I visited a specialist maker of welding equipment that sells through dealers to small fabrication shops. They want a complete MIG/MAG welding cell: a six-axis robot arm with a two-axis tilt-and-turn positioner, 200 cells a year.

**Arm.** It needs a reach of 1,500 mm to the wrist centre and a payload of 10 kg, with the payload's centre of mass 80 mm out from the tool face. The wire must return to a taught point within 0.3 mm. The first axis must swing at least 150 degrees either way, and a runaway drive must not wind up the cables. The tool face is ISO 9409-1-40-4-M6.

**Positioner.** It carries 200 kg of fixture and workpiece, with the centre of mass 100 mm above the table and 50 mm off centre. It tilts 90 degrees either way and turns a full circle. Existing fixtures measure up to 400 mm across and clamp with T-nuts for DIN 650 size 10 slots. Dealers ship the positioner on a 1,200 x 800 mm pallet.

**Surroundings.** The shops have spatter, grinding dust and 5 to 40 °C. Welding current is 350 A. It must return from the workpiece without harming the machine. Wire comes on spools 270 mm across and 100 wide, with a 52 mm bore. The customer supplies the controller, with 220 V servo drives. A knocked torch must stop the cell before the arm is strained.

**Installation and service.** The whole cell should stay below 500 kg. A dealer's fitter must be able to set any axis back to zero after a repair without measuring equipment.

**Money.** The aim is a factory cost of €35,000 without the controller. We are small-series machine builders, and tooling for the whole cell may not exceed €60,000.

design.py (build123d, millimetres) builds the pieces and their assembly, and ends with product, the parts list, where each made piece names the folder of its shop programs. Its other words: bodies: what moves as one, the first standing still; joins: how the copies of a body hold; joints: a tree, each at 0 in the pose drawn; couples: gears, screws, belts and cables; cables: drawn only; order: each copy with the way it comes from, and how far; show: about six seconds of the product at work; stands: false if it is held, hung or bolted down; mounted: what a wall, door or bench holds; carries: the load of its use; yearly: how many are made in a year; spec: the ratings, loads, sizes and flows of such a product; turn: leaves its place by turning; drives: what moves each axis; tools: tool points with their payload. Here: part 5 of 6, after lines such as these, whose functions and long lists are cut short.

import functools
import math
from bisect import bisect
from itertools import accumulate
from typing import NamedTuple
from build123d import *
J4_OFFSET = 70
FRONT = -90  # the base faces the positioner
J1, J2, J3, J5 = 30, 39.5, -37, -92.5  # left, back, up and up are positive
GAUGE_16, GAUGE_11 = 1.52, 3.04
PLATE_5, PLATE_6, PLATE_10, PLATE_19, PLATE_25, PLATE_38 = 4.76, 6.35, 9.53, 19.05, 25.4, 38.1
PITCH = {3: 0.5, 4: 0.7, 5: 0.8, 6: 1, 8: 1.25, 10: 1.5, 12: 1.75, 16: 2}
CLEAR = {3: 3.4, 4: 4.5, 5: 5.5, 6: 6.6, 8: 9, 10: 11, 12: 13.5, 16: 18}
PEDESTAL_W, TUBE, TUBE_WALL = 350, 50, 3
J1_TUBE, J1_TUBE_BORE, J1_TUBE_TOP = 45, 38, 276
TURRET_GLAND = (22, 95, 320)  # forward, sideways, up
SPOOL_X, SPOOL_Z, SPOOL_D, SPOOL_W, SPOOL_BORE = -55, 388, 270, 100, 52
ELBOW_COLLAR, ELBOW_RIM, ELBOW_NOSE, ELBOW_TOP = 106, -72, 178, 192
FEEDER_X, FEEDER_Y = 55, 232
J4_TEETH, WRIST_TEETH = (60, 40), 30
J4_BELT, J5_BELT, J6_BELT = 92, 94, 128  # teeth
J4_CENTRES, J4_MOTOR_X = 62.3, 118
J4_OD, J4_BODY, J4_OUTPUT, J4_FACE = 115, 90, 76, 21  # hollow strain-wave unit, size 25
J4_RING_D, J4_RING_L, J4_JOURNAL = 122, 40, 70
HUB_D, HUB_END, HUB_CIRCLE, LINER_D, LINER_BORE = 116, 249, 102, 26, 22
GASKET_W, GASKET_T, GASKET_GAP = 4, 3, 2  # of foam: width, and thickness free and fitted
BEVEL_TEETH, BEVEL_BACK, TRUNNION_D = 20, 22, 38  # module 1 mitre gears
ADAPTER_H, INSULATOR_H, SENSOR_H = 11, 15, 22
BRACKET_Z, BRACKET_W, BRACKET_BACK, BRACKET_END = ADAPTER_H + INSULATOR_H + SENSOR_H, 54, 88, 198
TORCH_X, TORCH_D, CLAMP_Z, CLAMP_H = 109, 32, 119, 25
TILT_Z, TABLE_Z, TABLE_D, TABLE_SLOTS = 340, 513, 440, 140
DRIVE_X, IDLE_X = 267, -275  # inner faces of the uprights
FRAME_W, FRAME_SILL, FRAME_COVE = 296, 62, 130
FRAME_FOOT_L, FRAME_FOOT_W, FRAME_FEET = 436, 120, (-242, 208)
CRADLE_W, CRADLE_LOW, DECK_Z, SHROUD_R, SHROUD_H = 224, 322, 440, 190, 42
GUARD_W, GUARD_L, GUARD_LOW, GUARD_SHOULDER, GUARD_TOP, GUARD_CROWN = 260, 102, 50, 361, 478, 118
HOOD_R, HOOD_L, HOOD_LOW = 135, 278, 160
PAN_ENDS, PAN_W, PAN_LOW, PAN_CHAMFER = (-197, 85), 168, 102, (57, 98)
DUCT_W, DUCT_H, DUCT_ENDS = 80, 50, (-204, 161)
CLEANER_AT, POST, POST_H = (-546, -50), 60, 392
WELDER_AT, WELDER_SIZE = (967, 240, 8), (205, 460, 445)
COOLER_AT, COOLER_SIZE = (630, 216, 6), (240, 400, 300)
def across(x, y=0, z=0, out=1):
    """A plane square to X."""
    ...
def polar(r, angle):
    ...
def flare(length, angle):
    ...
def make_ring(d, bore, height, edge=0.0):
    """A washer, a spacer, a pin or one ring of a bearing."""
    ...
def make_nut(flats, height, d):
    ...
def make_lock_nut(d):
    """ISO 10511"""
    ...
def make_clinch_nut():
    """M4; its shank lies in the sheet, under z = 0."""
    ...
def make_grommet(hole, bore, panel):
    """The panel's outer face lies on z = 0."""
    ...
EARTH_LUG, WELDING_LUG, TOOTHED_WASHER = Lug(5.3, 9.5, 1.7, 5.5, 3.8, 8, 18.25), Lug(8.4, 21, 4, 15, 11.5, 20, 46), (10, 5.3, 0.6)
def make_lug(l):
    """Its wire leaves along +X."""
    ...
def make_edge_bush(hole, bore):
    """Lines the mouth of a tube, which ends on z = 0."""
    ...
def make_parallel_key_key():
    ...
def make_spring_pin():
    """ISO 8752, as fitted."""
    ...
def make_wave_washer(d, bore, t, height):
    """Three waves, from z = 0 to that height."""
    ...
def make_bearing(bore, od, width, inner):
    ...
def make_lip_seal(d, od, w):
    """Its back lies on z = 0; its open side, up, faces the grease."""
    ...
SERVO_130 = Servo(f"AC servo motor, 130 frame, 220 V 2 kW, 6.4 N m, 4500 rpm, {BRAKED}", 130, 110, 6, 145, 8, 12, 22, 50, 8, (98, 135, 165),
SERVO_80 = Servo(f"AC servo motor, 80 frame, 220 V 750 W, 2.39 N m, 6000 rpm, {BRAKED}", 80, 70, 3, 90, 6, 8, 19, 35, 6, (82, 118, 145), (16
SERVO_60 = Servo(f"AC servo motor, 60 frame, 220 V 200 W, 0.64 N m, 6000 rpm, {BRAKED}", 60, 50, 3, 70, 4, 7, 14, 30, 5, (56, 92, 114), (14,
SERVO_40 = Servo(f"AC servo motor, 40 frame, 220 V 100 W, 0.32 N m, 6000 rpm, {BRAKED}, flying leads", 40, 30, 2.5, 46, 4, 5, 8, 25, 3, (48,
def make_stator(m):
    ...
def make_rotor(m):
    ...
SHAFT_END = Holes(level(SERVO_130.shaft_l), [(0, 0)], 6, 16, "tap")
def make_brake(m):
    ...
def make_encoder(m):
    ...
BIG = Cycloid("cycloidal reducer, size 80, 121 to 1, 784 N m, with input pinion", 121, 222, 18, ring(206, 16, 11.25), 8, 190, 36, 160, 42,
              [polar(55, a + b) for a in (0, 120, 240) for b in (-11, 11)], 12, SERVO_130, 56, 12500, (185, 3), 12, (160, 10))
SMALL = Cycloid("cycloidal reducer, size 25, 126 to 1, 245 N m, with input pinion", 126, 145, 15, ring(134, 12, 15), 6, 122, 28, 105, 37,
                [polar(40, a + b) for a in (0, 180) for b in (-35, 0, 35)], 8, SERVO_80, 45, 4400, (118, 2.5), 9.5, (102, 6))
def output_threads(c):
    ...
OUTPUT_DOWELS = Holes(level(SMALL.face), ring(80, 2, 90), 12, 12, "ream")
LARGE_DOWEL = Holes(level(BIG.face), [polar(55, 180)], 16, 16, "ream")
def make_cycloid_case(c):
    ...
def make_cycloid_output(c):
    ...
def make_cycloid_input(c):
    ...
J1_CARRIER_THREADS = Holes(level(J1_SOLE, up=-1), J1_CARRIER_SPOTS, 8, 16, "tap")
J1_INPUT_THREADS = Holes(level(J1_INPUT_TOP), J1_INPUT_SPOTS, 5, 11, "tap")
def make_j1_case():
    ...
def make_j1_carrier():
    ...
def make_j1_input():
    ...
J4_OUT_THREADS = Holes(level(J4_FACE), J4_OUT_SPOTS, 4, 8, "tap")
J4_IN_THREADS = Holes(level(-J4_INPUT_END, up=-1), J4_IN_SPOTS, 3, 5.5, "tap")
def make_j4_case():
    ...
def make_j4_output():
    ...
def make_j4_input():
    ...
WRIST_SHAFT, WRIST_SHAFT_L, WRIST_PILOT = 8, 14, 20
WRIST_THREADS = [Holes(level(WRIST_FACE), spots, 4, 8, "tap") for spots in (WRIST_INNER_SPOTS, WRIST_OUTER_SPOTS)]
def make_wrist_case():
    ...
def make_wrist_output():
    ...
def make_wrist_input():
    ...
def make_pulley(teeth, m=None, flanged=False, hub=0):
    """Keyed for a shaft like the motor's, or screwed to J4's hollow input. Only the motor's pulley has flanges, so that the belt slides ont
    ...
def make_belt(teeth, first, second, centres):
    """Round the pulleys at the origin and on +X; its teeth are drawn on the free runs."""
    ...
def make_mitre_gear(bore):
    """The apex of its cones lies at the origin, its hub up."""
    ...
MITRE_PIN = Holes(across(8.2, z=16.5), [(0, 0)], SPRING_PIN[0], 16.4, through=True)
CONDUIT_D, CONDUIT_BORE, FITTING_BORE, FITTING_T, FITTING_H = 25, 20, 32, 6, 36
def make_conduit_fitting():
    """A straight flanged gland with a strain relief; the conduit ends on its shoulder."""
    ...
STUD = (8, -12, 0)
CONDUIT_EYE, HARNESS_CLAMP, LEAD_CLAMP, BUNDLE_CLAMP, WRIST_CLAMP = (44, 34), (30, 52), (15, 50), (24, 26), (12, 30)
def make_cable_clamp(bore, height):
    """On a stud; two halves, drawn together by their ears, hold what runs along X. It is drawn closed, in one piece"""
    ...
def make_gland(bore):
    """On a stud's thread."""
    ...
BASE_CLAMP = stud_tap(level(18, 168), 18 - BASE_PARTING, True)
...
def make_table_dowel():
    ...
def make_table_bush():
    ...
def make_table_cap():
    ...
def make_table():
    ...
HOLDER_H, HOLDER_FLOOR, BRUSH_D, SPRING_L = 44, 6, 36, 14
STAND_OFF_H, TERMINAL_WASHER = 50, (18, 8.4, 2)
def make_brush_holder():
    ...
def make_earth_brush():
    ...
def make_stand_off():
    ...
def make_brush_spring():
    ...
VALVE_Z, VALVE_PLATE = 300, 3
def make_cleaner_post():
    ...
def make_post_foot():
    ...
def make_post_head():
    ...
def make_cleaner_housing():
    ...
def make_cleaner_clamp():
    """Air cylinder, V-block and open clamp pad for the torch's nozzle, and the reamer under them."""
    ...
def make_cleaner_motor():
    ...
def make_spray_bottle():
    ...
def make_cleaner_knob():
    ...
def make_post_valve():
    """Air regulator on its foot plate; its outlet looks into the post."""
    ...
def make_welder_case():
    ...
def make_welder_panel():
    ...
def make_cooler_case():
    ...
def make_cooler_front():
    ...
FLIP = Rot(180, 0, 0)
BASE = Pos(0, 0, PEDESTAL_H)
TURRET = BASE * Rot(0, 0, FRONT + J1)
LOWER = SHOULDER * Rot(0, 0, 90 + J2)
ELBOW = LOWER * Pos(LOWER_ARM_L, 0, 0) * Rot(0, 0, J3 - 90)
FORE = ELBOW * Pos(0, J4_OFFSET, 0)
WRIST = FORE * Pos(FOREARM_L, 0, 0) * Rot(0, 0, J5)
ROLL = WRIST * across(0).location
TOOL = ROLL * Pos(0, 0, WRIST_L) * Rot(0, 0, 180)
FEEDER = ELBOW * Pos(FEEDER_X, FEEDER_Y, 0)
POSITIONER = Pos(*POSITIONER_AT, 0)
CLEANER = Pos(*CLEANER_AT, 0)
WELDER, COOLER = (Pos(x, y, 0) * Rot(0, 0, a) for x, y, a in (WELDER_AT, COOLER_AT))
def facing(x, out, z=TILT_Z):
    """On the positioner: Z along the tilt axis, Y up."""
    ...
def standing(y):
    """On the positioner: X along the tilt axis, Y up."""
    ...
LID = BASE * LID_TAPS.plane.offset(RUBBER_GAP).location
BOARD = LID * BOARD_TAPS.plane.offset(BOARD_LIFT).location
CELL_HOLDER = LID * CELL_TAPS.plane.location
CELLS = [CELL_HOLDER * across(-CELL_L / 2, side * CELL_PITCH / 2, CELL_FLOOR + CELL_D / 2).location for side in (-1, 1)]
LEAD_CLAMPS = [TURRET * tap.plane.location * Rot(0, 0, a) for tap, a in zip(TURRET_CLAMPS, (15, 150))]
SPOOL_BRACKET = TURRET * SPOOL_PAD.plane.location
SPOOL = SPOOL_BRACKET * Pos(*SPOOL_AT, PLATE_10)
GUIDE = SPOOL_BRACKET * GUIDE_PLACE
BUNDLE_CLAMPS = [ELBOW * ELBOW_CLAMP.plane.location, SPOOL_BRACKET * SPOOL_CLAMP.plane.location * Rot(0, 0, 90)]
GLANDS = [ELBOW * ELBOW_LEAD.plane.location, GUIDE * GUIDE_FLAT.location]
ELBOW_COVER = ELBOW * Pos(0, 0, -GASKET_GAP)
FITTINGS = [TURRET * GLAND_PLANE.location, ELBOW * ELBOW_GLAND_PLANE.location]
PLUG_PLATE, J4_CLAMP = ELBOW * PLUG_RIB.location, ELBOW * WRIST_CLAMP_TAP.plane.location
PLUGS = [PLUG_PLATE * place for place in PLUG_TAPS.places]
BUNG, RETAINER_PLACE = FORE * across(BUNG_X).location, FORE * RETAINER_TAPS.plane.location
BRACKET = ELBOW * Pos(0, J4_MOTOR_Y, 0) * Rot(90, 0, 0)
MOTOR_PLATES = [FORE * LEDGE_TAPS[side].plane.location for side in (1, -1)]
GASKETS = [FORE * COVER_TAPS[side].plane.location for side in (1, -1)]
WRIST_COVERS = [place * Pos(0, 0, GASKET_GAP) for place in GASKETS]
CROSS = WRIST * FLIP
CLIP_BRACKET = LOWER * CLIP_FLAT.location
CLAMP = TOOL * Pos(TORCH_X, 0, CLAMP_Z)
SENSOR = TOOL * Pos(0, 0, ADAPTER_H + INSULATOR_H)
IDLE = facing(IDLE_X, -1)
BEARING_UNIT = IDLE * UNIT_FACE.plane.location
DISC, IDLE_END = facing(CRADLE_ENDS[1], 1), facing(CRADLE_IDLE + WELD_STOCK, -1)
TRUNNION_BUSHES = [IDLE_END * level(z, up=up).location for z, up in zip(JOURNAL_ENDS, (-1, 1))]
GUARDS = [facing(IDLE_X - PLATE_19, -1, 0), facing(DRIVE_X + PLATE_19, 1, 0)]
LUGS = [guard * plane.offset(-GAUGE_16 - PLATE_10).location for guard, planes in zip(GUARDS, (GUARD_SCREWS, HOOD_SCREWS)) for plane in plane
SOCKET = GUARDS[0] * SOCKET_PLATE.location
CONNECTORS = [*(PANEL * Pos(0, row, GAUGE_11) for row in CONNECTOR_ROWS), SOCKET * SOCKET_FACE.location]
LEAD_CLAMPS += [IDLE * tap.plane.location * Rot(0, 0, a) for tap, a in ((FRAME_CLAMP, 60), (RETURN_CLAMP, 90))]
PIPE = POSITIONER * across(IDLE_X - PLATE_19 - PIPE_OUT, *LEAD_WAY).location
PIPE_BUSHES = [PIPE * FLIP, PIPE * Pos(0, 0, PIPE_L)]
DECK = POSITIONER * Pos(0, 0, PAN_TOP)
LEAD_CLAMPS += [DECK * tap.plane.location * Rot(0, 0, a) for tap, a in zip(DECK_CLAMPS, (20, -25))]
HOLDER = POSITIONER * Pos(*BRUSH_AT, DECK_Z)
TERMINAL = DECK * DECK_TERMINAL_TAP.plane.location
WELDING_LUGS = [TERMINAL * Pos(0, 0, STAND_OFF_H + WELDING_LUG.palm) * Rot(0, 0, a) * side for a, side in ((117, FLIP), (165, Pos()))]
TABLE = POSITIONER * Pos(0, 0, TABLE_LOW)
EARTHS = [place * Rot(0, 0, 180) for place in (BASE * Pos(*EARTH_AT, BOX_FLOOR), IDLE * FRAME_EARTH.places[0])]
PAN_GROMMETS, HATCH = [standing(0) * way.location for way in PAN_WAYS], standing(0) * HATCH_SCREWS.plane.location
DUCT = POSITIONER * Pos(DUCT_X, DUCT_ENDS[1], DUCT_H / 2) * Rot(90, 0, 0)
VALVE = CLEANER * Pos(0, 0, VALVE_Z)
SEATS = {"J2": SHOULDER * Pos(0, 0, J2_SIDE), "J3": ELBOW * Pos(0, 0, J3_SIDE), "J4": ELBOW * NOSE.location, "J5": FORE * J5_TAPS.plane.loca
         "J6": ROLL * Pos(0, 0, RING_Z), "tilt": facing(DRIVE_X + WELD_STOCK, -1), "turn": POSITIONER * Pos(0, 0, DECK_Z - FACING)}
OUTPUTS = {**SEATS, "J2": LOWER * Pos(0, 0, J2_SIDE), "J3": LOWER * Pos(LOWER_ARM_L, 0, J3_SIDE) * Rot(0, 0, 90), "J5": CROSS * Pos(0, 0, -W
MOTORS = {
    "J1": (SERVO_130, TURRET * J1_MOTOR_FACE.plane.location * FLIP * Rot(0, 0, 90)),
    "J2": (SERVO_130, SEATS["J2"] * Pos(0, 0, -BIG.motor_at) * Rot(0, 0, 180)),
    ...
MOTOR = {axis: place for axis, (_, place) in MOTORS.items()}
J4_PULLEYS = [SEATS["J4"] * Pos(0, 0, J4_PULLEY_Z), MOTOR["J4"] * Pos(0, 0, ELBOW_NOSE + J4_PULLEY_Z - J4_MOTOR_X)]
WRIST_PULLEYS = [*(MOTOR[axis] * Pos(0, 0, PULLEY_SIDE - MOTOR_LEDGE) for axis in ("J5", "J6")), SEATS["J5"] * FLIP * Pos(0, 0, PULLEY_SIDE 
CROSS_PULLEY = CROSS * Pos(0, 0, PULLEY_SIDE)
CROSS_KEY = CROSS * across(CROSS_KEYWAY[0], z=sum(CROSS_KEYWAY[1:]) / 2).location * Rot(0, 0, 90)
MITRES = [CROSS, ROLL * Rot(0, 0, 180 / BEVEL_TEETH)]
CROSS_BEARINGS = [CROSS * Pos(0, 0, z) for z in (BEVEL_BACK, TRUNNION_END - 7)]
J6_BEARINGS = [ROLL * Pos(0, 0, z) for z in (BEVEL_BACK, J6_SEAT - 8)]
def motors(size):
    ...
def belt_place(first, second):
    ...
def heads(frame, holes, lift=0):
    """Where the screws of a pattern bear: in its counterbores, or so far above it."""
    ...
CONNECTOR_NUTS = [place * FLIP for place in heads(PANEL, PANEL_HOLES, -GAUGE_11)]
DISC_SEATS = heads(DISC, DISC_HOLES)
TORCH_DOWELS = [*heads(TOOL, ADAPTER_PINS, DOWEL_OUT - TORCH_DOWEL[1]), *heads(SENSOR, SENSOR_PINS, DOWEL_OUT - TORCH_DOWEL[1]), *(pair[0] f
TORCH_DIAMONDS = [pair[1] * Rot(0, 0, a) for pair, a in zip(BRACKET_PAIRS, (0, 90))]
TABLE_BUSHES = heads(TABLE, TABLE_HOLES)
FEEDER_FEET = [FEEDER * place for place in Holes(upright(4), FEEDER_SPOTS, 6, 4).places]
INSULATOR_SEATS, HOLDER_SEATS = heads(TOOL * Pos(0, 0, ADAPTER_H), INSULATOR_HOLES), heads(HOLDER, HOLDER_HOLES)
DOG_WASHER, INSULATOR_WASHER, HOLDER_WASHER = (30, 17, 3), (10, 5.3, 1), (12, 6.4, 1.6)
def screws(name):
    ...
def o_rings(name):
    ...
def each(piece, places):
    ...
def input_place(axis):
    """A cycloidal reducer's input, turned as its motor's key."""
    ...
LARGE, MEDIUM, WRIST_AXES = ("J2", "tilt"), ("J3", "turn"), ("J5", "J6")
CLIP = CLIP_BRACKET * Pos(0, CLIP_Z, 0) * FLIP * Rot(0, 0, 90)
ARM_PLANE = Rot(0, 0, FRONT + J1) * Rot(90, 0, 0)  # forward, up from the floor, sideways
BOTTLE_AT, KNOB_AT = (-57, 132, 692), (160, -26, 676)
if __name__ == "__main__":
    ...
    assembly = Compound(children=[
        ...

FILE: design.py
        *each(make_lug(EARTH_LUG), [place * Pos(0, 0, TOOTHED_WASHER[2]) for place in EARTHS]),  # Earth lug
        LID * make_battery_lid(),  # Battery lid-1
        BOARD * make_battery_board(),  # Battery board-1
        *each(make_ring(6, 3.2, BOARD_LIFT), heads(LID, BOARD_TAPS)),  # Board spacer
        *each(make_ring(CELL_D, 0, CELL_L, 0.5), CELLS),  # Cell
        CELL_HOLDER * make_cell_holder(),  # Cell holder-1
        BASE * make_j1_carrier(),  # J1 reducer carrier-1
        TURRET * make_j1_case(),  # J1 reducer case-1
        TURRET * make_j1_input(),  # J1 reducer input-1
        TURRET * make_centre_gear(),  # Centre gear-1
        MOTOR["J1"] * make_j1_pinion(),  # J1 pinion-1
        MOTOR["J1"] * Pos(0, 0, PINION_Z[2]) * make_ring(28, CLEAR[6], 3),  # Pinion washer-1
        TURRET * make_turret(),  # Turret-1
        TURRET * TURRET_SEAL.plane.location * make_lip_seal(J1_TUBE, TURRET_SEAL.d, TURRET_SEAL.height),  # J1 seal-1
        *each(make_stator(SERVO_130), motors(SERVO_130)),  # Stator 130
        *each(make_rotor(SERVO_130), motors(SERVO_130)),  # Rotor 130
        *each(make_brake(SERVO_130), motors(SERVO_130)),  # Brake 130
        *each(make_encoder(SERVO_130), motors(SERVO_130)),  # Encoder 130
        *each(make_stator(SERVO_80), motors(SERVO_80)),  # Stator 80
        *each(make_rotor(SERVO_80), motors(SERVO_80)),  # Rotor 80
        *each(make_brake(SERVO_80), motors(SERVO_80)),  # Brake 80
        *each(make_encoder(SERVO_80), motors(SERVO_80)),  # Encoder 80
        *each(make_stator(SERVO_60), motors(SERVO_60)),  # Stator 60
        *each(make_rotor(SERVO_60), motors(SERVO_60)),  # Rotor 60
        *each(make_brake(SERVO_60), motors(SERVO_60)),  # Brake 60
        *each(make_encoder(SERVO_60), motors(SERVO_60)),  # Encoder 60
        *each(make_stator(SERVO_40), motors(SERVO_40)),  # Stator 40
        *each(make_rotor(SERVO_40), motors(SERVO_40)),  # Rotor 40
        *each(make_brake(SERVO_40), motors(SERVO_40)),  # Brake 40
        *each(make_encoder(SERVO_40), motors(SERVO_40)),  # Encoder 40
        *each(make_cycloid_case(BIG), map(SEATS.get, LARGE)),  # Large reducer case

        *each(make_cycloid_input(BIG), map(input_place, LARGE)),  # Large reducer input
        OUTPUTS["J2"] * make_cycloid_output(BIG),  # J2 reducer output-1
        OUTPUTS["tilt"] * make_cycloid_output(BIG),  # Tilt reducer output-1
        *each(make_cycloid_case(SMALL), map(SEATS.get, MEDIUM)),  # Medium reducer case
        *each(make_cycloid_input(SMALL), map(input_place, MEDIUM)),  # Medium reducer input
        *each(make_cycloid_output(SMALL), map(OUTPUTS.get, MEDIUM)),  # Medium reducer output
        *each(make_conduit_fitting(), FITTINGS),  # Conduit fitting
        SPOOL_BRACKET * make_spool_bracket(),  # Spool bracket-1
        SPOOL * make_spool_spindle(),  # Spool spindle-1
        SPOOL * Pos(0, 0, SPINDLE_SHOULDER) * make_wire_spool(),  # Wire spool-1
        SPOOL * Pos(0, 0, SPINDLE_L - FELT_T) * make_ring(74, SPOOL_BORE, FELT_T),  # Spool brake felt-1
        SPOOL * Pos(0, 0, SPINDLE_L) * make_spool_collar(),  # Spool collar-1
        GUIDE * make_wire_guide(),  # Wire guide-1
        GLANDS[1] * make_gland(7),  # Wire conduit coupling-1
        LOWER * make_lower_arm(),  # Lower arm-1
        *each(make_core_plug(), [LOWER * face.plane.offset(-1).location for face in ARM_PLUG_FACES]),  # Core plug
        *each(make_ring(TUNNEL_D + 0.6, CONDUIT_D - 0.4, BUSH_L, 1), [LOWER * place for place in ARM_BUSHES]),  # Conduit bush
        CLIP_BRACKET * make_clip_bracket(),  # Clip bracket-1
        CLIP * make_cable_clamp(*CONDUIT_EYE),  # Conduit clip-1
        CLIP_BRACKET * Pos(0, CLIP_Z, PLATE_6) * make_nut(13, 4, STUD[0]),  # Clip nut-1
        ELBOW * make_elbow(),  # Elbow-1
        ELBOW * Pos(0, 0, ELBOW_RIM - GASKET_T) * make_elbow_gasket(),  # Elbow gasket-1
        ELBOW_COVER * make_elbow_cover(),  # Elbow cover-1
        GLANDS[0] * make_gland(5),  # Lead gland-1
        PLUG_PLATE * make_plug_plate(),  # Plug plate-1
        *each(make_wrist_plug(), PLUGS),  # Wrist plug
        J4_CLAMP * make_cable_clamp(*WRIST_CLAMP),  # Wrist lead clamp-1
        BRACKET * make_j4_bracket(),  # J4 motor bracket-1
        *each(make_lock_nut(4), heads(BRACKET, J4_MOTOR_HOLES)),  # J4 motor nut
        J4_PULLEYS[0] * make_pulley(J4_TEETH[0]),  # J4 pulley-1
        J4_PULLEYS[1] * make_pulley(J4_TEETH[1], SERVO_60, True),  # J4 motor pulley-1
        belt_place(*J4_PULLEYS) * make_belt(J4_BELT, *J4_TEETH, J4_CENTRES),  # J4 belt-1
        SEATS["J4"] * make_j4_case(),  # J4 reducer case-1
        SEATS["J4"] * make_j4_input(),  # J4 reducer input-1
        SEATS["J4"] * make_j4_output(),  # J4 reducer output-1
        SEATS["J4"] * make_j4_ring(),  # J4 ring-1
        SEATS["J4"] * Pos(0, 0, J4_SEAL_Z + J4_SEAL_W) * FLIP * make_lip_seal(J4_JOURNAL, J4_BODY, J4_SEAL_W),  # J4 seal-1
        SEATS["J4"] * make_j4_hub(),  # J4 hub-1
        heads(SEATS["J4"], J4_HUB_DOWEL, -J4_HUB_DOWEL.depth)[0] * make_ring(6, 0, 16, 0.6),  # Hub dowel-1
        SEATS["J4"] * make_j4_liner(),  # J4 liner-1
        FORE * make_forearm(),  # Forearm-1
        BUNG * make_lead_bung(),  # Lead bung-1
        RETAINER_PLACE * make_bearing_retainer(),  # Bearing retainer-1
        *each(make_wrist_gasket(), GASKETS),  # Wrist gasket
        *each(make_wrist_cover(), WRIST_COVERS),  # Wrist cover
        *each(make_motor_plate(), MOTOR_PLATES),  # Motor plate
        *each(make_pulley(WRIST_TEETH, SERVO_40, True), WRIST_PULLEYS[:2]),  # Wrist pulley
        WRIST_PULLEYS[2] * make_pulley(WRIST_TEETH, SERVO_40),  # J5 pulley-1
        CROSS_PULLEY * make_pulley(WRIST_TEETH, SERVO_40, hub=3),  # Cross pulley-1
        belt_place(WRIST_PULLEYS[0], WRIST_PULLEYS[2]) * make_belt(J5_BELT, WRIST_TEETH, WRIST_TEETH, J5_CENTRES),  # J5 belt-1
        belt_place(WRIST_PULLEYS[1], CROSS_PULLEY) * make_belt(J6_BELT, WRIST_TEETH, WRIST_TEETH, J6_CENTRES),  # J6 belt-1
        *each(make_wrist_case(), map(SEATS.get, WRIST_AXES)),  # Wrist reducer case
        *each(make_wrist_input(), [SEATS["J5"], MITRES[1] * Pos(0, 0, RING_Z)]),  # Wrist reducer input
        *each(make_wrist_output(), map(OUTPUTS.get, WRIST_AXES)),  # Wrist reducer output
        WRIST * make_wrist_housing(),  # Wrist housing-1
        CROSS * make_wrist_trunnion(),  # Wrist trunnion-1
        CROSS * Pos(0, 0, FORK_SHOULDER) * make_fork_bearing(True),  # Fork bearing inner-1
        CROSS * Pos(0, 0, FORK_SHOULDER) * make_fork_bearing(False),  # Fork bearing outer-1
        CROSS * make_cross_shaft(),  # Cross shaft-1
        CROSS_KEY * make_parallel_key_key(),  # Cross key-1
        CROSS * Pos(0, 0, SEAL_SHOULDER) * FLIP * make_lip_seal(*CROSS_SEAL),  # Cross seal-1
        *each(make_bearing(8, 22, 7, True), CROSS_BEARINGS),  # Cross bearing inner
        *each(make_bearing(8, 22, 7, False), CROSS_BEARINGS),  # Cross bearing outer
        *each(make_mitre_gear(WRIST_SHAFT), MITRES),  # Mitre gear
        *each(make_spring_pin(), [place * across(0, z=MITRE_PIN.plane.origin.Z).location for place in MITRES]),  # Mitre pin
        MITRES[1] * make_j6_shaft(),  # J6 shaft-1
        ROLL * make_j6_spacer(),  # J6 spacer-1
        ROLL * Pos(0, 0, BEVEL_BACK - WAVE_GAP) * make_wave_washer(*WAVE_WASHER),  # Wave washer-1
        *each(make_bearing(12, 28, 8, True), J6_BEARINGS),  # J6 bearing inner
        *each(make_bearing(12, 28, 8, False), J6_BEARINGS),  # J6 bearing outer
        ROLL * make_wrist_ring(),  # Wrist ring-1
        TOOL * make_tool_flange(),  # Tool flange-1
        TOOL * FLANGE_DOWEL.places[0] * Pos(0, 0, -FLANGE_DOWEL.depth) * make_diamond_pin(FLANGE_DOWEL.d, FLANGE_DOWEL_L, FLANGE_DOWEL_HEAD),  # Dowel-1
        TOOL * make_torch_adapter(),  # Torch adapter-1
        TOOL * Pos(0, 0, ADAPTER_H) * make_torch_insulator(),  # Torch insulator-1
        SENSOR * make_collision_sensor(),  # Collision sensor-1
        SENSOR * make_sensor_flange(),  # Sensor flange-1
        *each(make_ring(TORCH_DOWEL[0], 0, TORCH_DOWEL[1], 0.4), TORCH_DOWELS),  # Torch dowel
        *each(make_diamond_pin(*TORCH_DOWEL, DIAMOND_HEAD), TORCH_DIAMONDS),  # Torch diamond pin
        TOOL * make_torch_bracket(),  # Torch bracket-1
        CLAMP * make_torch_clamp(),  # Torch clamp-1
        TOOL * Pos(TORCH_X, 0, 0) * make_torch_body(),  # Torch body-1
        TOOL * Pos(TORCH_X, 0, 0) * make_torch_sleeve(),  # Torch sleeve-1
        TOOL * make_torch_neck(),  # Torch neck-1
        TOOL * NOZZLE.location * make_torch_nozzle(),  # Torch nozzle-1
        TOOL * Pos(0, BRACKET_W / 2 + PLATE_6, 0) * Rot(90, 0, 0) * make_tracker_plate(),  # Tracker plate-1
        TOOL * TRACKER * make_seam_tracker(),  # Seam tracker-1
        TOOL * TRACKER * make_spatter_shield(),  # Spatter shield-1
        ELBOW * Pos(FEEDER_X, ELBOW_TOP, 0) * Rot(0, 90, 0) * make_feeder_bracket(),  # Feeder bracket-1
        *each(make_lock_nut(6), [place * Pos(0, 0, -4 - GAUGE_11) * FLIP for place in FEEDER_FEET]),  # Feeder nut
        FEEDER * make_feeder_case(),  # Feeder case-1
        FEEDER * make_feeder_door(),  # Feeder door-1
        FEEDER * make_feeder_latch(),  # Feeder latch-1
        FEEDER * make_feeder_drive(),  # Feeder drive-1
        POSITIONER * Pos(FRAME_FEET[0], 0, 0) * make_idle_foot(),  # Idle foot-1
        POSITIONER * Pos(FRAME_FEET[1], 0, 0) * make_drive_foot(),  # Drive foot-1
        *each(make_levelling_screw(), heads(POSITIONER * Pos(FRAME_FEET[1], 0, 0), FOOT_TAPS)),  # Levelling screw
        *each(make_frame_side(), [standing(FRAME_W / 2), standing(PLATE_38 - FRAME_W / 2)]),  # Frame side
        IDLE * make_idle_upright(),  # Idle upright-1
        facing(DRIVE_X + PLATE_19, -1) * make_drive_upright(),  # Drive upright-1
        *each(make_guard_lug(), LUGS),  # Guard lug
        SOCKET * make_socket_plate(),  # Socket plate-1
        PIPE * make_lead_pipe(),  # Lead pipe-1
        *each(make_edge_bush(PIPE_D - 2 * PIPE_WALL, 21), PIPE_BUSHES),  # Pipe bush
        GUARDS[0] * make_idle_guard(),  # Idle guard-1
        GUARDS[0] * Pos(0, 0, GUARD_L) * make_guard_end(),  # Guard end-1
        GUARDS[1] * make_motor_hood(),  # Motor hood-1
        GUARDS[1] * Pos(0, 0, HOOD_L) * make_hood_end(),  # Hood end-1
        *each(make_lock_nut(4), CONNECTOR_NUTS),  # Connector nut
        DUCT * make_cable_duct(),  # Cable duct-1
        DUCT * DUCT_INLET.places[0] * make_grommet(DUCT_INLET.d, 19, TUBE_WALL),  # Duct grommet-1
        SEATS["tilt"] * make_tilt_flange(),  # Tilt flange-1
        BEARING_UNIT * make_unit_housing(),  # Bearing unit housing-1
        BEARING_UNIT * make_unit_ring(),  # Bearing unit ring-1
        IDLE_END * make_idle_trunnion(),  # Idle trunnion-1
        *each(make_edge_bush(*TRUNNION_BUSH), TRUNNION_BUSHES),  # Trunnion bush
        facing(CRADLE_ENDS[0], -1) * make_cradle_end(),  # Cradle end-1
        DISC * make_cradle_disc(),  # Cradle disc-1
        *each(make_cradle_side(), [standing(CRADLE_W / 2), standing(-CRADLE_IN)]),  # Cradle side
        DECK * make_cradle_deck(),  # Cradle deck-1
        *each(make_cradle_shroud(), [DECK * Pos(0, 0, PLATE_19) * Rot(0, 0, a) for a in (0, 180)]),  # Cradle shroud
        SEATS["turn"] * make_turn_flange(),  # Turn flange-1
        standing(0) * make_motor_pan(),  # Motor pan-1
        *each(make_pan_side(), [standing(PAN_W / 2 + GAUGE_16), standing(-PAN_W / 2)]),  # Pan side
        *each(make_grommet(PAN_HOLE, 32, GAUGE_16), PAN_GROMMETS),  # Pan grommet
        HATCH * make_pan_hatch(),  # Pan hatch-1
        *each(make_clinch_nut(), [place * FLIP for place in heads(standing(0), HATCH_SCREWS, -GAUGE_16)]),  # Hatch nut
        HOLDER * make_brush_holder(),  # Brush holder-1
        HOLDER * Pos(0, 0, HOLDER_FLOOR) * make_brush_spring(),  # Brush spring-1
        HOLDER * Pos(0, 0, HOLDER_FLOOR + SPRING_L) * make_earth_brush(),  # Earth brush-1
        TERMINAL * make_stand_off(),  # Stand-off-1
        *each(make_lug(WELDING_LUG), WELDING_LUGS),  # Welding lug
        TERMINAL * Pos(0, 0, STAND_OFF_H + 2 * WELDING_LUG.palm) * make_ring(*TERMINAL_WASHER),  # Terminal washer-1
        POSITIONER * Pos(0, 0, TURN_OUT) * make_table_hub(),  # Table hub-1
        TABLE * make_table(),  # Table-1
        *each(make_ring(*INSULATOR_WASHER), INSULATOR_SEATS),  # Insulator washer
        *each(make_ring(*HOLDER_WASHER), HOLDER_SEATS),  # Holder washer
        *each(make_table_bush(), TABLE_BUSHES),  # Table bush
        *each(make_ring(*TABLE_WASHER), [place * Pos(0, 0, BUSH_FLANGE) for place in TABLE_BUSHES]),  # Table washer
        *each(make_table_cap(), TABLE_BUSHES),  # Table cap
        *each(make_table_dowel(), heads(OUTPUTS["turn"], OUTPUT_DOWELS, -OUTPUT_DOWELS.depth)),  # Table dowel
        *each(make_ring(*DISC_WASHER), DISC_SEATS),  # Disc washer
        heads(OUTPUTS["tilt"], LARGE_DOWEL, -LARGE_DOWEL.depth)[0] * make_tilt_dowel(),  # Tilt dowel-1
        *o_rings("J1 case O-ring"),  # J1 case O-ring
        *o_rings("J1 carrier O-ring"),  # J1 carrier O-ring
        *o_rings("Large motor O-ring"),  # Large motor O-ring
        *o_rings("Medium motor O-ring"),  # Medium motor O-ring
        *o_rings("Large case O-ring"),  # Large case O-ring
        *o_rings("Medium case O-ring"),  # Medium case O-ring
        *o_rings("Large output O-ring"),  # Large output O-ring
        *o_rings("Medium output O-ring"),  # Medium output O-ring
        *o_rings("Housing O-ring"),  # Housing O-ring
        *o_rings("Trunnion O-ring"),  # Trunnion O-ring
        CLEANER * make_post_foot(),  # Post foot-1
        CLEANER * Pos(0, 0, PLATE_10) * make_cleaner_post(),  # Cleaner post-1
        CLEANER * Pos(0, 0, POST_H - PLATE_10) * make_post_head(),  # Post head-1
        VALVE * make_post_valve(),  # Air regulator-1
        CLEANER * make_cleaner_housing(),  # Cleaner housing-1
        CLEANER * make_cleaner_clamp(),  # Cleaner jaws-1
        CLEANER * make_cleaner_motor(),  # Cleaner cylinders-1
        CLEANER * Pos(BOTTLE_AT) * make_spray_bottle(),  # Spray bottle-1
        CLEANER * across(*KNOB_AT).location * make_cleaner_knob(),  # Cleaner knob-1
        WELDER * make_welder_case(),  # Power source-1
        WELDER * make_welder_panel(),  # Power source panel-1
        COOLER * make_cooler_case(),  # Cooler-1
        COOLER * make_cooler_front(),  # Cooler front-1
        *screws("Base bolt"),  # Base bolt
        *screws("J1 carrier screw"),  # J1 carrier screw
        *screws("J1 case screw"),  # J1 case screw
        *screws("Gear screw"),  # Gear screw
        *screws("Pinion screw"),  # Pinion screw
        *screws("Stop dog"),  # Stop dog
        *screws("Panel screw"),  # Panel screw
        *screws("Connector screw"),  # Connector screw
        *screws("Earth screw"),  # Earth screw
        *screws("Lid screw"),  # Lid screw
        *screws("Drain plug"),  # Drain plug
        *screws("Board screw"),  # Board screw
        *screws("Cell holder screw"),  # Cell holder screw
        *screws("Turret plug"),  # Turret plug
        *screws("Large motor screw"),  # Large motor screw
        *screws("J2 ring screw"),  # J2 ring screw
        *screws("J2 output screw"),  # J2 output screw
        *screws("Fitting screw"),  # Fitting screw
        *screws("Spool bracket screw"),  # Spool bracket screw
        *screws("Spindle screw"),  # Spindle screw
        *screws("Collar screw"),  # Collar screw
        *screws("Guide screw"),  # Guide screw
        *screws("Arm plug"),  # Arm plug
        *screws("J3 output screw"),  # J3 output screw
        *screws("J3 ring screw"),  # J3 ring screw
        *screws("Medium motor screw"),  # Medium motor screw
        *screws("Small plug"),  # Small plug
        *screws("Elbow cover screw"),  # Elbow cover screw
        *screws("J4 bracket screw"),  # J4 bracket screw
        *screws("J4 motor screw"),  # J4 motor screw
        *screws("Wrist motor screw"),  # Wrist motor screw
        *screws("J4 pulley screw"),  # J4 pulley screw
        *screws("J4 ring screw"),  # J4 ring screw
        *screws("J4 hub screw"),  # J4 hub screw
        *screws("Liner screw"),  # Liner screw
        *screws("Forearm screw"),  # Forearm screw
        *screws("Motor plate screw"),  # Motor plate screw
        *screws("Pulley set screw"),  # Pulley set screw
        *screws("J5 ring screw"),  # J5 ring screw
        *screws("J5 output screw"),  # J5 output screw
        *screws("Trunnion screw"),  # Trunnion screw
        *screws("Wrist cover screw"),  # Wrist cover screw
        *screws("J6 ring screw"),  # J6 ring screw
        *screws("Flange screw"),  # Flange screw
        *screws("Adapter screw"),  # Adapter screw
        *screws("Insulator screw"),  # Insulator screw
        *screws("Sensor screw"),  # Sensor screw
        *screws("Torch bracket screw"),  # Torch bracket screw
        *screws("Torch clamp screw"),  # Torch clamp screw
        *screws("Tracker plate screw"),  # Tracker plate screw
        *screws("Tracker screw"),  # Tracker screw
        *screws("Feeder bracket screw"),  # Feeder bracket screw
        *screws("Feeder screw"),  # Feeder screw
        *screws("Tilt ring screw"),  # Tilt ring screw
        *screws("Tilt flange screw"),  # Tilt flange screw
        *screws("Tilt output screw"),  # Tilt output screw
        *screws("Tilt plug"),  # Tilt plug
        *screws("Idle trunnion screw"),  # Idle trunnion screw
        *screws("Bearing unit screw"),  # Bearing unit screw
        *screws("Bearing set screw"),  # Bearing set screw
        *screws("Turn ring screw"),  # Turn ring screw
        *screws("Turn flange screw"),  # Turn flange screw
        *screws("Table screw"),  # Table screw
        *screws("Brush holder screw"),  # Brush holder screw
        *screws("Terminal screw"),  # Terminal screw
        *screws("Cradle screw"),  # Cradle screw
        *screws("Pan screw"),  # Pan screw
        *screws("Guard screw"),  # Guard screw
        *screws("Regulator screw"),  # Regulator screw
        *screws("Cleaner screw"),  # Cleaner screw
        *screws("Base cover screw"),  # Base cover screw
        *screws("Clip bracket screw"),  # Clip bracket screw
        *screws("Plug plate screw"),  # Plug plate screw
        *screws("Retainer screw"),  # Retainer screw
        *screws("Hatch screw"),  # Hatch screw
    ])

# ---------------------------------------------------------------- cables


def point(frame, x=0, y=0, z=0):
    return list((frame * Pos(x, y, z)).position)


def heading(frame, x=0, y=0, z=1):
    return list((Vector(point(frame, x, y, z)) - frame.position).normalized())


def via(body, frame, *points):
    """Points of a cable, each (x, y, z) or (x, y, z, direction) in a frame."""
    return [(body, Vector(point(frame, *p[:3])), heading(frame, *p[3]) if len(p) > 3 else None) for p in points]


class Run(NamedTuple):
    """Joins two points of a cable: how far it goes on from the first, its corners in a frame, and how far before the second it lines up."""
    frame: Location
    out: float
    corners: list
    into: float
    free: int = 0  # points left out on each side of where it changes from one body to the other


BEND, BEND_STEP = 3.2, 22.5  # the radius at a cable's corners, in diameters; and the most degrees between two of its points there


def bends(corners, radii, beside=Vector()):
    """For each corner of a path, the points and directions on its arc. beside: the cable's place in a bundle, where the path starts."""
    ways, arcs = [(b - a).normalized() for a, b in zip(corners, corners[1:])], []
    for corner, r, u, v in zip(corners[1:], radii, ways, ways[1:]):
        angle, axis = u.get_angle(v), Axis((0, 0, 0), u.cross(v))
        centre, steps = corner + (v - u).normalized() * r / math.cos(math.radians(angle / 2)), math.ceil(angle / BEND_STEP - 0.01)
        arm = corner - u * flare(r, angle / 2) + beside - centre
        arcs.append([(centre + arm.rotate(axis, angle * k / steps), u.rotate(axis, angle * k / steps)) for k in range(steps + 1)])
        beside = beside.rotate(axis, angle)
    return arcs, beside


def bundled(body, frame, path, beside):
    """One lead of a bundle that follows a path; a fourth number is a corner's radius."""
    corners = [Vector(p[:3]) for p in path]
    arcs, last = bends(corners, [p[3] for p in path[1:-1]], beside)
    points = [(corners[0] + beside, arcs[0][0][1]), *(p for arc in arcs for p in arc), (corners[-1] + last, arcs[-1][-1][1])]
    return via(body, frame, *((*at, tuple(way)) for at, way in points))


def backward(points):
    return [(body, at, list(-Vector(way))) for body, at, way in points[::-1]]


def joined(d, first, run, second):
    """A run's points. Between two bodies it changes over on its longest straight."""
    corners = [first[1], first[1] + Vector(first[2]) * run.out, *(Vector(point(run.frame, *p)) for p in run.corners), second[1] - Vector(second[2]) * run.into, second[1]]
    arcs, _ = bends(corners, [BEND * d] * len(corners))
    straights = [(b[0][0] - a[-1][0]).length for a, b in zip([[first[1:]], *arcs], [*arcs, [second[1:]]])]
    k = straights.index(max(straights))
    before, after = ([(end[0], at, list(way)) for arc in part for at, way in arc] for end, part in ((first, arcs[:k]), (second, arcs[k:])))
    return before[:len(before) - run.free] + after[run.free:]


def cable(d, *stretches, finish="black rubber"):
    """Where a point gives no direction, the cable runs on smoothly between its neighbours."""
    points = []
    for stretch, after in zip(stretches, [*stretches[1:], None]):
        points += joined(d, points[-1], stretch, after[0]) if isinstance(stretch, Run) else stretch
    chords = [b[1] - a[1] for a, b in zip(points, points[1:])]
    ways = [chords[0], *(u.normalized() * v.length + v.normalized() * u.length for u, v in zip(chords, chords[1:])), chords[-1]]
    return {"d": d, "finish": finish, "through": [[body, list(at), given or list(way.normalized())] for (body, at, given), way in zip(points, ways)]}


def socket(body, axis, kind, way=(0, 0, -1)):
    """The end of a lead in a motor's angled plug."""
    m, place = MOTORS[axis]
    return via(body, place, (*getattr(m, kind), way))


UP, DOWN, AHEAD, BACK = (0, 0, 1), (0, 0, -1), (1, 0, 0), (-1, 0, 0)


def gripped(body, clamp, size, way=AHEAD, y=0, z=0):
    """A cable's point in a clamp."""
    return via(body, clamp, (0, y, size[1] + z, way))


def from_connector(k, x, y=0):
    return via("ground", CONNECTORS[k], (x, y, -20, DOWN))


# The arm's leads: diameter, place in the conduit's bundle, and connector with the place on its back. A power lead has six cores and a screen, the others have three or four screened pairs
ARM_LEADS = {"J3 power": (7, (1.5, 0), (0, -27, -7)), "J4 power": (6, (-3.5, -5), (0, -27, 7)), "J5 power": (6, (-6, 1), (1, -27, -7)), "J6 power": (6, (-2, 6), (1, -27, 7)),
             "J3 signal": (4, (6, -4), (0, 27, -7)), "J4 signal": (4, (7.5, 0), (0, 27, 7)), "J5 signal": (4, (6, 4), (1, 27, -7)), "J6 signal": (4, (3, 6.5), (1, 27, 7)), "sensors": (5, (2, -6.5), (1, 9, 7))}
# In J1's tube that bundle lies toward the turret's gland, and the leads of J1 and J2 beside it
BUNDLE_Y = -5.5
TUBE_LEADS = {"J1 power": (9, (-9.5, 4.5), (1, -9, 0)), "J1 signal": (6, (-3, 8.5), (1, 9, -7)), "J2 power": (9, (9.5, 4.5), (0, -9, 0)), "J2 signal": (6, (3, 8.5), (0, 9, 0)),
              **{name: (d, (x, y + BUNDLE_Y), pin) for name, (d, (x, y), pin) in ARM_LEADS.items()}}
# From the tube down to its clamp the harness lies in a loop on the base's cover. J1's 165 degrees spread over 1 m between the clamps
LOOP_R, LOOP_Z, LOOP_BEND = 84, 18, 42
J1_LOOP = [(0, 0, J1_TUBE_TOP), (0, 0, 55, LOOP_BEND), (90, 0, 55, LOOP_BEND), (90, -LOOP_R, 30, LOOP_BEND), (-LOOP_R, -LOOP_R, LOOP_Z, 80), (-LOOP_R, LOOP_R, LOOP_Z, 80),
           (48, LOOP_R, LOOP_Z, 60), (128, 0, PANEL_Z, LOOP_BEND), (BASE_CLAMP.plane.origin.X, 0, PANEL_Z)]
TO_GLAND = [(0, BUNDLE_Y, J1_TUBE_TOP), (0, BUNDLE_Y, 314, 30), (TURRET_GLAND[0], -58, TURRET_GLAND[2], 30), (TURRET_GLAND[0], -TURRET_GLAND[1] - 2 * FITTING_T, TURRET_GLAND[2])]

def riser(name):
    """From the base's connector up through J1."""
    _, place, pin = TUBE_LEADS[name]
    top, *loop = bundled("ground", BASE, J1_LOOP, Vector(place).rotate(Axis.Z, FRONT + J1))
    return from_connector(*pin), Run(BASE, 15, [], 22), backward([("turret", *top[1:]), *loop])


def from_gland(name):
    """Out of the conduit into the elbow."""
    return via("elbow", FITTINGS[1], (*ARM_LEADS[name][1], 2 * FITTING_T, DOWN))


def in_plug(k, z):
    return via("elbow", PLUGS[k], (0, 0, z, UP))


def through_j4(k):
    """From the elbow's clamp along J4 to the forearm's bung."""
    d, (y, z) = BUNG_HOLES[k]
    a, b = (math.copysign(2.1 if d == 6 else 2.8, v) for v in (y, z))
    return (via("elbow", ELBOW, (WRIST_CLAMP_TAP.plane.origin.X - 8, WRIST_CLAMP_TAP.plane.origin.Y + a, b, AHEAD), (HUB_END - 100, J4_OFFSET + a, b, AHEAD))
            + via("forearm", FORE, (HUB_END, a, b, AHEAD), (BUNG_X, y, z, AHEAD), (BUNG_X + BUNG_L, y, z, AHEAD)))


def in_bush(k, *ends):
    return via("lower arm", LOWER * ARM_BUSHES[k], *((0, 0, z, DOWN if k else UP) for z in ends))


def in_fitting(k, way):
    return via(("turret", "elbow")[k], FITTINGS[k], *((0, 0, z, way) for z in (FITTING_T, FITTING_H)[::way[2]]))


# The leads of J3 to J6 and of the sensors run unbroken from the base's connectors to their plugs; from the turret to the elbow only their conduit is drawn
# The conduit slides in its eye. Its loops, 540 and 620 long, stand out far enough to bend at three diameters through the ranges of J2 and J3
HARNESS = [
    *(cable(d, *riser(name), bundled("turret", TURRET, TO_GLAND, Vector(place))[1:]) for name, (d, place, _) in ARM_LEADS.items()),
    cable(9, *riser("J1 power"), Run(TURRET, 28, [], 10), gripped("turret", LEAD_CLAMPS[1], LEAD_CLAMP, z=-3), Run(TURRET, 31, [(-107, 39, 359)], 41), socket("turret", "J1", "power")),
    cable(6, *riser("J1 signal"), Run(TURRET, 35, [], 9), gripped("turret", LEAD_CLAMPS[1], LEAD_CLAMP, z=4.5), Run(TURRET, 17, [(-94, 70, 359)], 21), socket("turret", "J1", "signal")),
    cable(9, *riser("J2 power"), Run(TURRET, 28, [], 6), gripped("turret", LEAD_CLAMPS[0], LEAD_CLAMP, z=-3), Run(TURRET, 11, [], 25), socket("turret", "J2", "power")),
    cable(6, *riser("J2 signal"), Run(TURRET, 16, [], 6), gripped("turret", LEAD_CLAMPS[0], LEAD_CLAMP, z=4.5), Run(TURRET, 75, [], 30), socket("turret", "J2", "signal")),
    cable(CONDUIT_D, in_fitting(0, UP), Run(LOWER, 27, [(-81, 120, 324), (-32, -72, 299)], 63, free=2), in_bush(0, 0, BUSH_L), via("lower arm", LOWER, (162, 36, 147, AHEAD), (500, 18, 146, AHEAD)),
          in_bush(1, BUSH_L, 0), Run(LOWER, 111, [(656, 7, 315), (629, -273, 418)], 26, free=1), in_fitting(1, DOWN)),
    cable(7, from_gland("J3 power"), Run(ELBOW, 16, [(21, 64, -12)], 6), socket("elbow", "J3", "power")),
    cable(4, from_gland("J3 signal"), Run(ELBOW, 15, [(25, 78, -11)], 5), socket("elbow", "J3", "signal")),
    cable(6, from_gland("J4 power"), Run(ELBOW, 13, [], 6), socket("elbow", "J4", "power", BACK)),
    cable(4, from_gland("J4 signal"), Run(ELBOW, 35, [], 19), socket("elbow", "J4", "signal", BACK)),
    cable(6, from_gland("J5 power"), Run(ELBOW, 28, [(66, 58, 39)], 16), in_plug(0, PLUG_THREAD[1] + 3)),
    cable(6, from_gland("J6 power"), Run(ELBOW, 29, [(43, 73, 44)], 28), in_plug(1, PLUG_THREAD[1] + 3)),
    cable(4, from_gland("J5 signal"), Run(ELBOW, 42, [(57, 73, 32)], 11), in_plug(2, PLUG_THREAD[1] + 3)),
    cable(4, from_gland("J6 signal"), Run(ELBOW, 59, [(77, 59, 24)], 16), in_plug(3, PLUG_THREAD[1] + 3)),
    cable(6, in_plug(0, PLUG_L - 3), Run(ELBOW, 40, [(68, 55, -42)], 21), through_j4(0), Run(FORE, 5, [(528, 25, -10)], 22), socket("forearm", "J5", "power", BACK)),
    cable(6, in_plug(1, PLUG_L - 3), Run(ELBOW, 32, [(70, 67, -37)], 37), through_j4(1), Run(FORE, 4, [], 4), socket("forearm", "J6", "power", (0, -1, 0))),
    cable(4, in_plug(2, PLUG_L - 3), Run(ELBOW, 7, [(50, 81, -91)], 11), through_j4(2), Run(FORE, 5, [(530, -24, -17), (551, -23, -22)], 11), socket("forearm", "J5", "signal")),
    cable(4, in_plug(3, PLUG_L - 3), Run(ELBOW, 31, [(74, 76, -25)], 20), through_j4(3), Run(FORE, 6, [], 13), socket("forearm", "J6", "signal")),
]


def from_cell(k):
    return via("ground", CELLS[k], (0, 6, CELL_L - 1, UP))


def from_board(k):
    return via("ground", BOARD, (*BOARD_PLUGS[k], 5, UP))


# The cells' lead lies in a loop, which lets their lid be lifted out and laid over beside the box
BATTERY_LEADS = [
    cable(2, from_cell(0), Run(BASE, 14, [(210, 15, 124)], 9), backward(from_board(0)), finish="red plastic"),
    cable(2, from_cell(1), Run(BASE, 16, [(215, -15, 119), (197, 8, 123)], 8), backward(from_board(1)), finish="red plastic"),
    cable(3, from_board(2), Run(BASE, 87, [(160, 46, 38), (158, 55, 81)], 25), backward(from_connector(0, 36, 8))),
    cable(3, from_connector(0, 36, -8), Run(BASE, 12, [], 11), backward(from_connector(1, 36, 8))),
]


def through_trunnion(y, z):
    return via("cradle", POSITIONER, (IDLE_X - 64, y, TILT_Z + z, AHEAD), (PAN_ENDS[0] + 4, y, TILT_Z + z, AHEAD))


def through_pipe(y):
    return via("ground", PIPE, (y, 0, -4, UP), (y, 0, PIPE_L + 4, UP))


# The leads to the cradle are clamped on the frame and under the deck, so that the tilt's 90 degrees spread over 0.4 m
POSITIONER_LEADS = [
    cable(7, from_connector(2, 27), Run(POSITIONER, 6, [], 10), gripped("ground", LEAD_CLAMPS[2], LEAD_CLAMP, y=-3), Run(POSITIONER, 11, [(-361, 9, 296)], 27), through_trunnion(-5, -6.5),
          Run(POSITIONER, 9, [], 8), gripped("cradle", LEAD_CLAMPS[4], LEAD_CLAMP, y=3), Run(POSITIONER, 23, [], 18), socket("cradle", "turn", "power")),
    cable(5, from_connector(2, 9, 7), Run(POSITIONER, 20, [], 59), gripped("ground", LEAD_CLAMPS[2], LEAD_CLAMP, y=3.5), Run(POSITIONER, 4, [(-355, 13, 309)], 22), through_trunnion(4, -7.5),
          Run(POSITIONER, 16, [], 6), gripped("cradle", LEAD_CLAMPS[4], LEAD_CLAMP, y=-3.5), Run(POSITIONER, 65, [], 50), socket("cradle", "turn", "signal")),
    cable(9, from_connector(2, -9), Run(POSITIONER, 32, [(-336, 79, 105)], 25), through_pipe(-5), Run(POSITIONER, 26, [(356, 23, 247)], 71), socket("ground", "tilt", "power")),
    cable(6, from_connector(2, -27, 7), Run(POSITIONER, 19, [(-335, 87, 113)], 15), through_pipe(5), Run(POSITIONER, 13, [(396, 35, 200)], 27), socket("ground", "tilt", "signal")),
]


def in_lug(k):
    return via("ground", EARTHS[k], (EARTH_LUG.end - 6, 0, TOOTHED_WASHER[2] + EARTH_LUG.tube / 2, BACK))


def in_welding_lug(k):
    return via("cradle", WELDING_LUGS[k], *((WELDING_LUG.end - depth, 0, WELDING_LUG.tube / 2, BACK) for depth in (0, 12)))


EARTH_LEADS = [cable(4, *way, finish="green plastic") for way in (
    (from_connector(0, -37, -8), Run(BASE, 15, [], 15), backward(from_connector(1, -37, 8))),
    (from_connector(1, -37, -8), Run(BASE, 40, [(162, -36, 40)], 29), in_lug(0)),
    (from_connector(2, -37, -8), Run(POSITIONER, 7, [], 7), in_lug(1)))]
AIR_LINE = [cable(8, via("ground", VALVE, (POST / 2 - 6, 0, 0, BACK), (0, 0, 26, UP), (0, 0, POST_H - VALVE_Z + 2, UP)), finish="blue plastic")]
TORCH_PLUG, FEEDER_REAR = FEEDER_FRONT + 62, FEEDER_FRONT - FEEDER_L - 8
# The torch cable follows its sleeve into the torch. Its 1.15 m from the feeder to the sleeve keep its bends above R 70 through the wrist's moves
TORCH_BEND = [(*(Vector(TORCH_X, 0, TORCH_REAR - SLEEVE_R * sin) + polar(SLEEVE_R * (1 - cos), SLEEVE_HEADING)), (*polar(-sin, SLEEVE_HEADING), cos))
              for cos, sin in (polar(1, a) for a in (90, 60, 30, 0))]
SENSOR_HOSE = (via("elbow", FEEDER, (FEEDER_FRONT + 12, *FEEDER_OUTLET, AHEAD)) + via("elbow", ARM_PLANE, (12, 1537, -35), (88, 1494, -88)) + via("forearm", ARM_PLANE, (102, 1403, -201), (108, 1296, -247))
               + via("tool", ARM_PLANE, (160, 1139, -208), (239, 1156, -165), (310, 1212, -143), (330, 1235, -116)) + via("tool", SENSOR, (10, 28, 10, (-0.3, -0.9, 0.3))))
# The sensors' lead leaves the elbow by its gland, and runs through the feeder and inside the hose. At the collision sensor the stop pair ends, and the tracker's pairs go on
SENSOR_LEADS = [
    cable(5, from_gland("sensors"), Run(ELBOW, 53, [(-22, 85, 41)], 8), via("elbow", GLANDS[0], (0, 0, STUD[1], UP), (0, 0, 16, UP)), Run(ELBOW, 24, [], 14),
          via("elbow", FEEDER, (FEEDER_REAR - 2, *FEEDER_INLET, AHEAD)), Run(FEEDER, 109, [], 28), SENSOR_HOSE),
    cable(16, SENSOR_HOSE),
    cable(5, via("tool", SENSOR, (4, 34, 7, (0, 1, 0))), Run(TOOL, 43, [(29, 63, 59)], 25), via("torch", TOOL * TRACKER, (26, -TRACKER_SIZE[1] / 2 - 10, TRACKER_SIZE[2] / 2, (0, 1, 0)))),
]
WELDING_LINES = [
    cable(22, via("elbow", FEEDER, (TORCH_PLUG, WIRE_Y, 0, AHEAD)), via("elbow", ARM_PLANE, (78, 1556, -48), (104, 1525, -106), (86, 1466, -251)),
          via("forearm", ARM_PLANE, (45, 1402, -396), (51, 1309, -459)), via("torch", ARM_PLANE, (135, 1192, -404), (218, 1212, -241)), via("torch", TOOL, *TORCH_BEND)),
    cable(24, via("elbow", FEEDER, (FEEDER_REAR, 30, -35, (-0.7, -0.5, -0.5))), via("elbow", ARM_PLANE, (-368, 1453, -54)), gripped("elbow", BUNDLE_CLAMPS[0], BUNDLE_CLAMP, BACK),
          via("lower arm", ARM_PLANE, (-411, 1111, -88), (-547, 1063, -273), (-593, 935, -525), (-480, 875, -539), (-305, 903, -342), (-212, 876, -202)),
          gripped("turret", BUNDLE_CLAMPS[1], BUNDLE_CLAMP, BACK), via("turret", ARM_PLANE, (-145, 605, -185)), via("ground", Pos(), (190, 300, 380), (380, 660, 60), (560, 1060, 12), (800, 1330, 12), (1030, 1330, 12)),
          via("ground", WELDER, (120, 820, 12), (20, 620, 50), (0, WELDER_SIZE[1] + 14, 90, (0, -1, 0)))),
    cable(7, via("elbow", FEEDER, (FEEDER_REAR, WIRE_Y, 0, (-0.8, 0, -0.6))), via("elbow", ARM_PLANE, (-433, 1549, -122), (-581, 1500, -367), (-679, 1263, -572)), via("lower arm", ARM_PLANE, (-617, 1051, -511), (-400, 918, -289)),
          via("turret", GLANDS[1], (0, 0, 30, DOWN), (0, 0, 0, DOWN))),
    cable(1.2, via("turret", GLANDS[1], (0, 0, 0, DOWN)), via("turret", GUIDE, (3, GUIDE_RUN[1], GUIDE_WIRE, (0, 1, 0))), finish="copper"),
    *(cable(12, via("ground", COOLER, (x, COOLER_SIZE[1] + 14, 90, (0, 1, 0))), via("ground", WELDER, (-170, 560 + x, 70), (x - 4, WELDER_SIZE[1] + 14, 90, (0, -1, 0))), finish=f"{colour} rubber") for x, colour in ((-7, "blue"), (7, "red"))),
    cable(11, via("cradle", HOLDER, (0, 0, HOLDER_FLOOR + SPRING_L + 2, DOWN), (0, 0, -PLATE_19 - 11, DOWN)), in_welding_lug(0), finish="copper"),
    cable(14, via("ground", WELDER, (-55, WELDER_SIZE[1] + 6, 50, (0, 1, 0)), (-140, 620, 7)),
          via("ground", POSITIONER, (380, 1440, 7), (330, 800, 7), (100, 450, 7), (-270, 290, 7), (DUCT_X + 16, DUCT_ENDS[1], 11, (0, -1, 0))), Run(POSITIONER, 61, [], 47),
          via("ground", POSITIONER, (DUCT_X, 0, DUCT_H + 6, UP)), gripped("ground", LEAD_CLAMPS[3], LEAD_CLAMP), Run(POSITIONER, 16, [(-384, 47, 283)], 49), through_trunnion(0, 3.5),
          Run(POSITIONER, 16, [], 12), gripped("cradle", LEAD_CLAMPS[5], LEAD_CLAMP), Run(POSITIONER, 78, [(64, 63, 363)], 11), in_welding_lug(1)),
]

# ---------------------------------------------------------------- product

RED, BLUE, YELLOW, BLACK, SLATE = "#d8234f paint", "#1468b4 paint", "#edb70c paint", "#17181a paint", "#4c6186 paint"
STEEL, IRON, CAST_ALLOY, ALLOY, SHEET = "mild steel S235", "ductile iron", "aluminium A356", "aluminium 6061-T6", "steel DC01"
LAMINATE, FOAM, RUBBER = "phenolic laminate", "foam", "rubber"  # the last two are EPDM


def made(name, material, finish, *taps, **words):
    threads = [t for h in taps for t in h.threads]
    return {name: {"folder": name.lower().replace(" ", "_"), "material": material, "finish": finish, **({"threads": threads} if threads else {}), **words}}


def bought(what, material, parts, **words):
    """parts: for each piece its finish, its grams and its tapped holes."""
    return {name: {"bought": what, "material": material, "finish": finish, "grams": grams, **({"threads": [t for h in taps for t in h.threads]} if taps else {}), **words}
            for name, (finish, grams, *taps) in parts.items()}


def servo(m):
    shares = {"Stator": (BLACK, 0.52), "Rotor": ("steel", 0.22), "Brake": (BLACK, 0.21), "Encoder": ("black plastic", 0.05)}
    return bought(m.name, "steel", {f"{part} {m.frame}": (finish, share * m.grams, *[SHAFT_END] * (part == "Rotor" and m is SERVO_130)) for part, (finish, share) in shares.items()})


def male(d, start, end, fine=0):
    return [{"male": True, "d": d, "pitch": fine or PITCH[d], "from": [0, 0, start], "to": [0, 0, end]}]


PIECES = {
    **made("Pedestal foot", STEEL, BLACK), **made("Pedestal leg", STEEL, BLACK), **made("Pedestal rail", STEEL, BLACK), **made("Pedestal top", STEEL, BLACK),
    **made("Base", IRON, BLACK, BASE_CLAMP), **made("Cable tube", "steel C45", "steel"), **made("Stop pin", "alloy steel 42CrMo4", "blackened steel"),
    **made("Base cover", STEEL, BLACK), **made("Base gasket", RUBBER, "black rubber"), **made("Panel gasket", RUBBER, "black rubber"), **made("Lid gasket", RUBBER, "black rubber"),
    **made("Connector panel", STEEL, BLACK), **made("Battery lid", STEEL, BLACK), **made("Battery board", "FR4", "green plastic"),
    **made("J1 pinion", "case-hardening steel 16MnCr5", "steel"), **made("Centre gear", "case-hardening steel 16MnCr5", "steel"), **made("Turret", IRON, RED, *TURRET_CLAMPS),
    **made("Spool bracket", STEEL, BLACK, SPOOL_CLAMP), **made("Wire guide", "acetal (POM)", "black plastic", GUIDE_TAP), **made("Spool spindle", ALLOY, "aluminium"), **made("Spool collar", ALLOY, "aluminium"),
    **made("Lower arm", IRON, RED), **made("Clip bracket", STEEL, BLACK), **made("Plug plate", STEEL, "zinc steel", PLUG_TAPS),
    **made("Elbow", CAST_ALLOY, RED, ELBOW_CLAMP, ELBOW_LEAD, WRIST_CLAMP_TAP), **made("Elbow cover", CAST_ALLOY, RED), **made("Elbow gasket", FOAM, "black rubber"),
    **made("J4 motor bracket", STEEL, "zinc steel"), **made("J4 ring", ALLOY, BLACK), **made("J4 hub", "steel C45", "steel"), **made("J4 liner", "acetal (POM)", "white plastic"),
    **made("Forearm", CAST_ALLOY, RED), **made("Wrist cover", CAST_ALLOY, "#34373b paint"), **made("Wrist gasket", FOAM, "black rubber"), **made("Motor plate", STEEL, "zinc steel"),
    **made("Wrist housing", CAST_ALLOY, RED), **made("Wrist trunnion", "steel C45", "steel"), **made("Cross shaft", "steel C45", "steel"), **made("J6 shaft", "steel C45", "steel"),
    **made("J6 spacer", ALLOY, "aluminium"), **made("Bearing retainer", ALLOY, "aluminium"), **made("Wrist ring", ALLOY, RED), **made("Tool flange", "steel C45", "steel"),
    **made("Torch adapter", ALLOY, "aluminium"), **made("Torch insulator", LAMINATE, "black plastic"), **made("Torch bracket", ALLOY, "aluminium"),
    **made("Torch clamp", ALLOY, "aluminium"), **made("Tracker plate", ALLOY, "aluminium"), **made("Feeder bracket", STEEL, BLACK),
    **made("Idle foot", STEEL, BLUE), **made("Drive foot", STEEL, BLUE), **made("Frame side", STEEL, BLUE), **made("Idle upright", STEEL, BLUE, FRAME_CLAMP, RETURN_CLAMP), **made("Drive upright", STEEL, BLUE),
    **made("Guard lug", STEEL, BLUE), **made("Socket plate", STEEL, BLUE), **made("Lead pipe", STEEL, BLUE), **made("Cable duct", STEEL, BLACK),
    **made("Idle guard", SHEET, YELLOW), **made("Guard end", SHEET, YELLOW), **made("Motor hood", SHEET, YELLOW), **made("Hood end", SHEET, YELLOW),
    **made("Motor pan", SHEET, YELLOW), **made("Pan side", SHEET, YELLOW), **made("Pan hatch", SHEET, YELLOW),
    **made("Tilt flange", ALLOY, "aluminium"), **made("Turn flange", ALLOY, "aluminium"), **made("Idle trunnion", "steel C45", "steel"),
    **made("Cradle end", STEEL, BLUE), **made("Cradle disc", STEEL, BLUE), **made("Cradle side", STEEL, BLUE), **made("Cradle deck", STEEL, BLUE, DECK_TERMINAL_TAP, *DECK_CLAMPS), **made("Cradle shroud", STEEL, BLUE),
    **made("Table hub", LAMINATE, "brown plastic"), **made("Table", STEEL, "#b9b672 zinc steel"),
    **made("Brush holder", LAMINATE, "brown plastic"), **made("Brush spring", "spring steel", "steel"),
    **made("Post foot", STEEL, BLACK), **made("Cleaner post", STEEL, BLACK), **made("Post head", STEEL, BLACK),
    **servo(SERVO_130), **servo(SERVO_80), **servo(SERVO_60), **servo(SERVO_40),
    **bought("hollow cycloidal reducer, size 100, 36.75 to 1, 980 N m", "steel", {
        "J1 reducer case": ("#e4dcb0 paint", 8200), "J1 reducer carrier": ("steel", 8600, J1_CARRIER_THREADS), "J1 reducer input": ("steel", 1200, J1_INPUT_THREADS)}),
    **bought(BIG.name, "steel", {"Large reducer case": ("steel", 0.34 * BIG.grams), "Large reducer input": ("steel", 0.03 * BIG.grams),
                                 "J2 reducer output": ("blackened steel", 0.63 * BIG.grams, output_threads(BIG)), "Tilt reducer output": ("blackened steel", 0.63 * BIG.grams, output_threads(BIG))}),
    **bought(SMALL.name, "steel", {"Medium reducer case": ("steel", 0.33 * SMALL.grams), "Medium reducer input": ("steel", 0.04 * SMALL.grams),
                                   "Medium reducer output": ("blackened steel", 0.63 * SMALL.grams, output_threads(SMALL))}),
    **bought("hollow strain wave reducer, size 25, 80 to 1, 63 N m, with crossed roller bearing", "steel", {
        "J4 reducer case": ("steel", 1350), "J4 reducer output": ("steel", 480, J4_OUT_THREADS), "J4 reducer input": ("steel", 230, J4_IN_THREADS)}),
    **bought("short strain wave reducer, size 17, 100 to 1, 24 N m, with crossed roller bearing and input shaft", "steel", {
        "Wrist reducer case": ("steel", 400), "Wrist reducer output": ("steel", 270, *WRIST_THREADS), "Wrist reducer input": ("steel", 40)}),
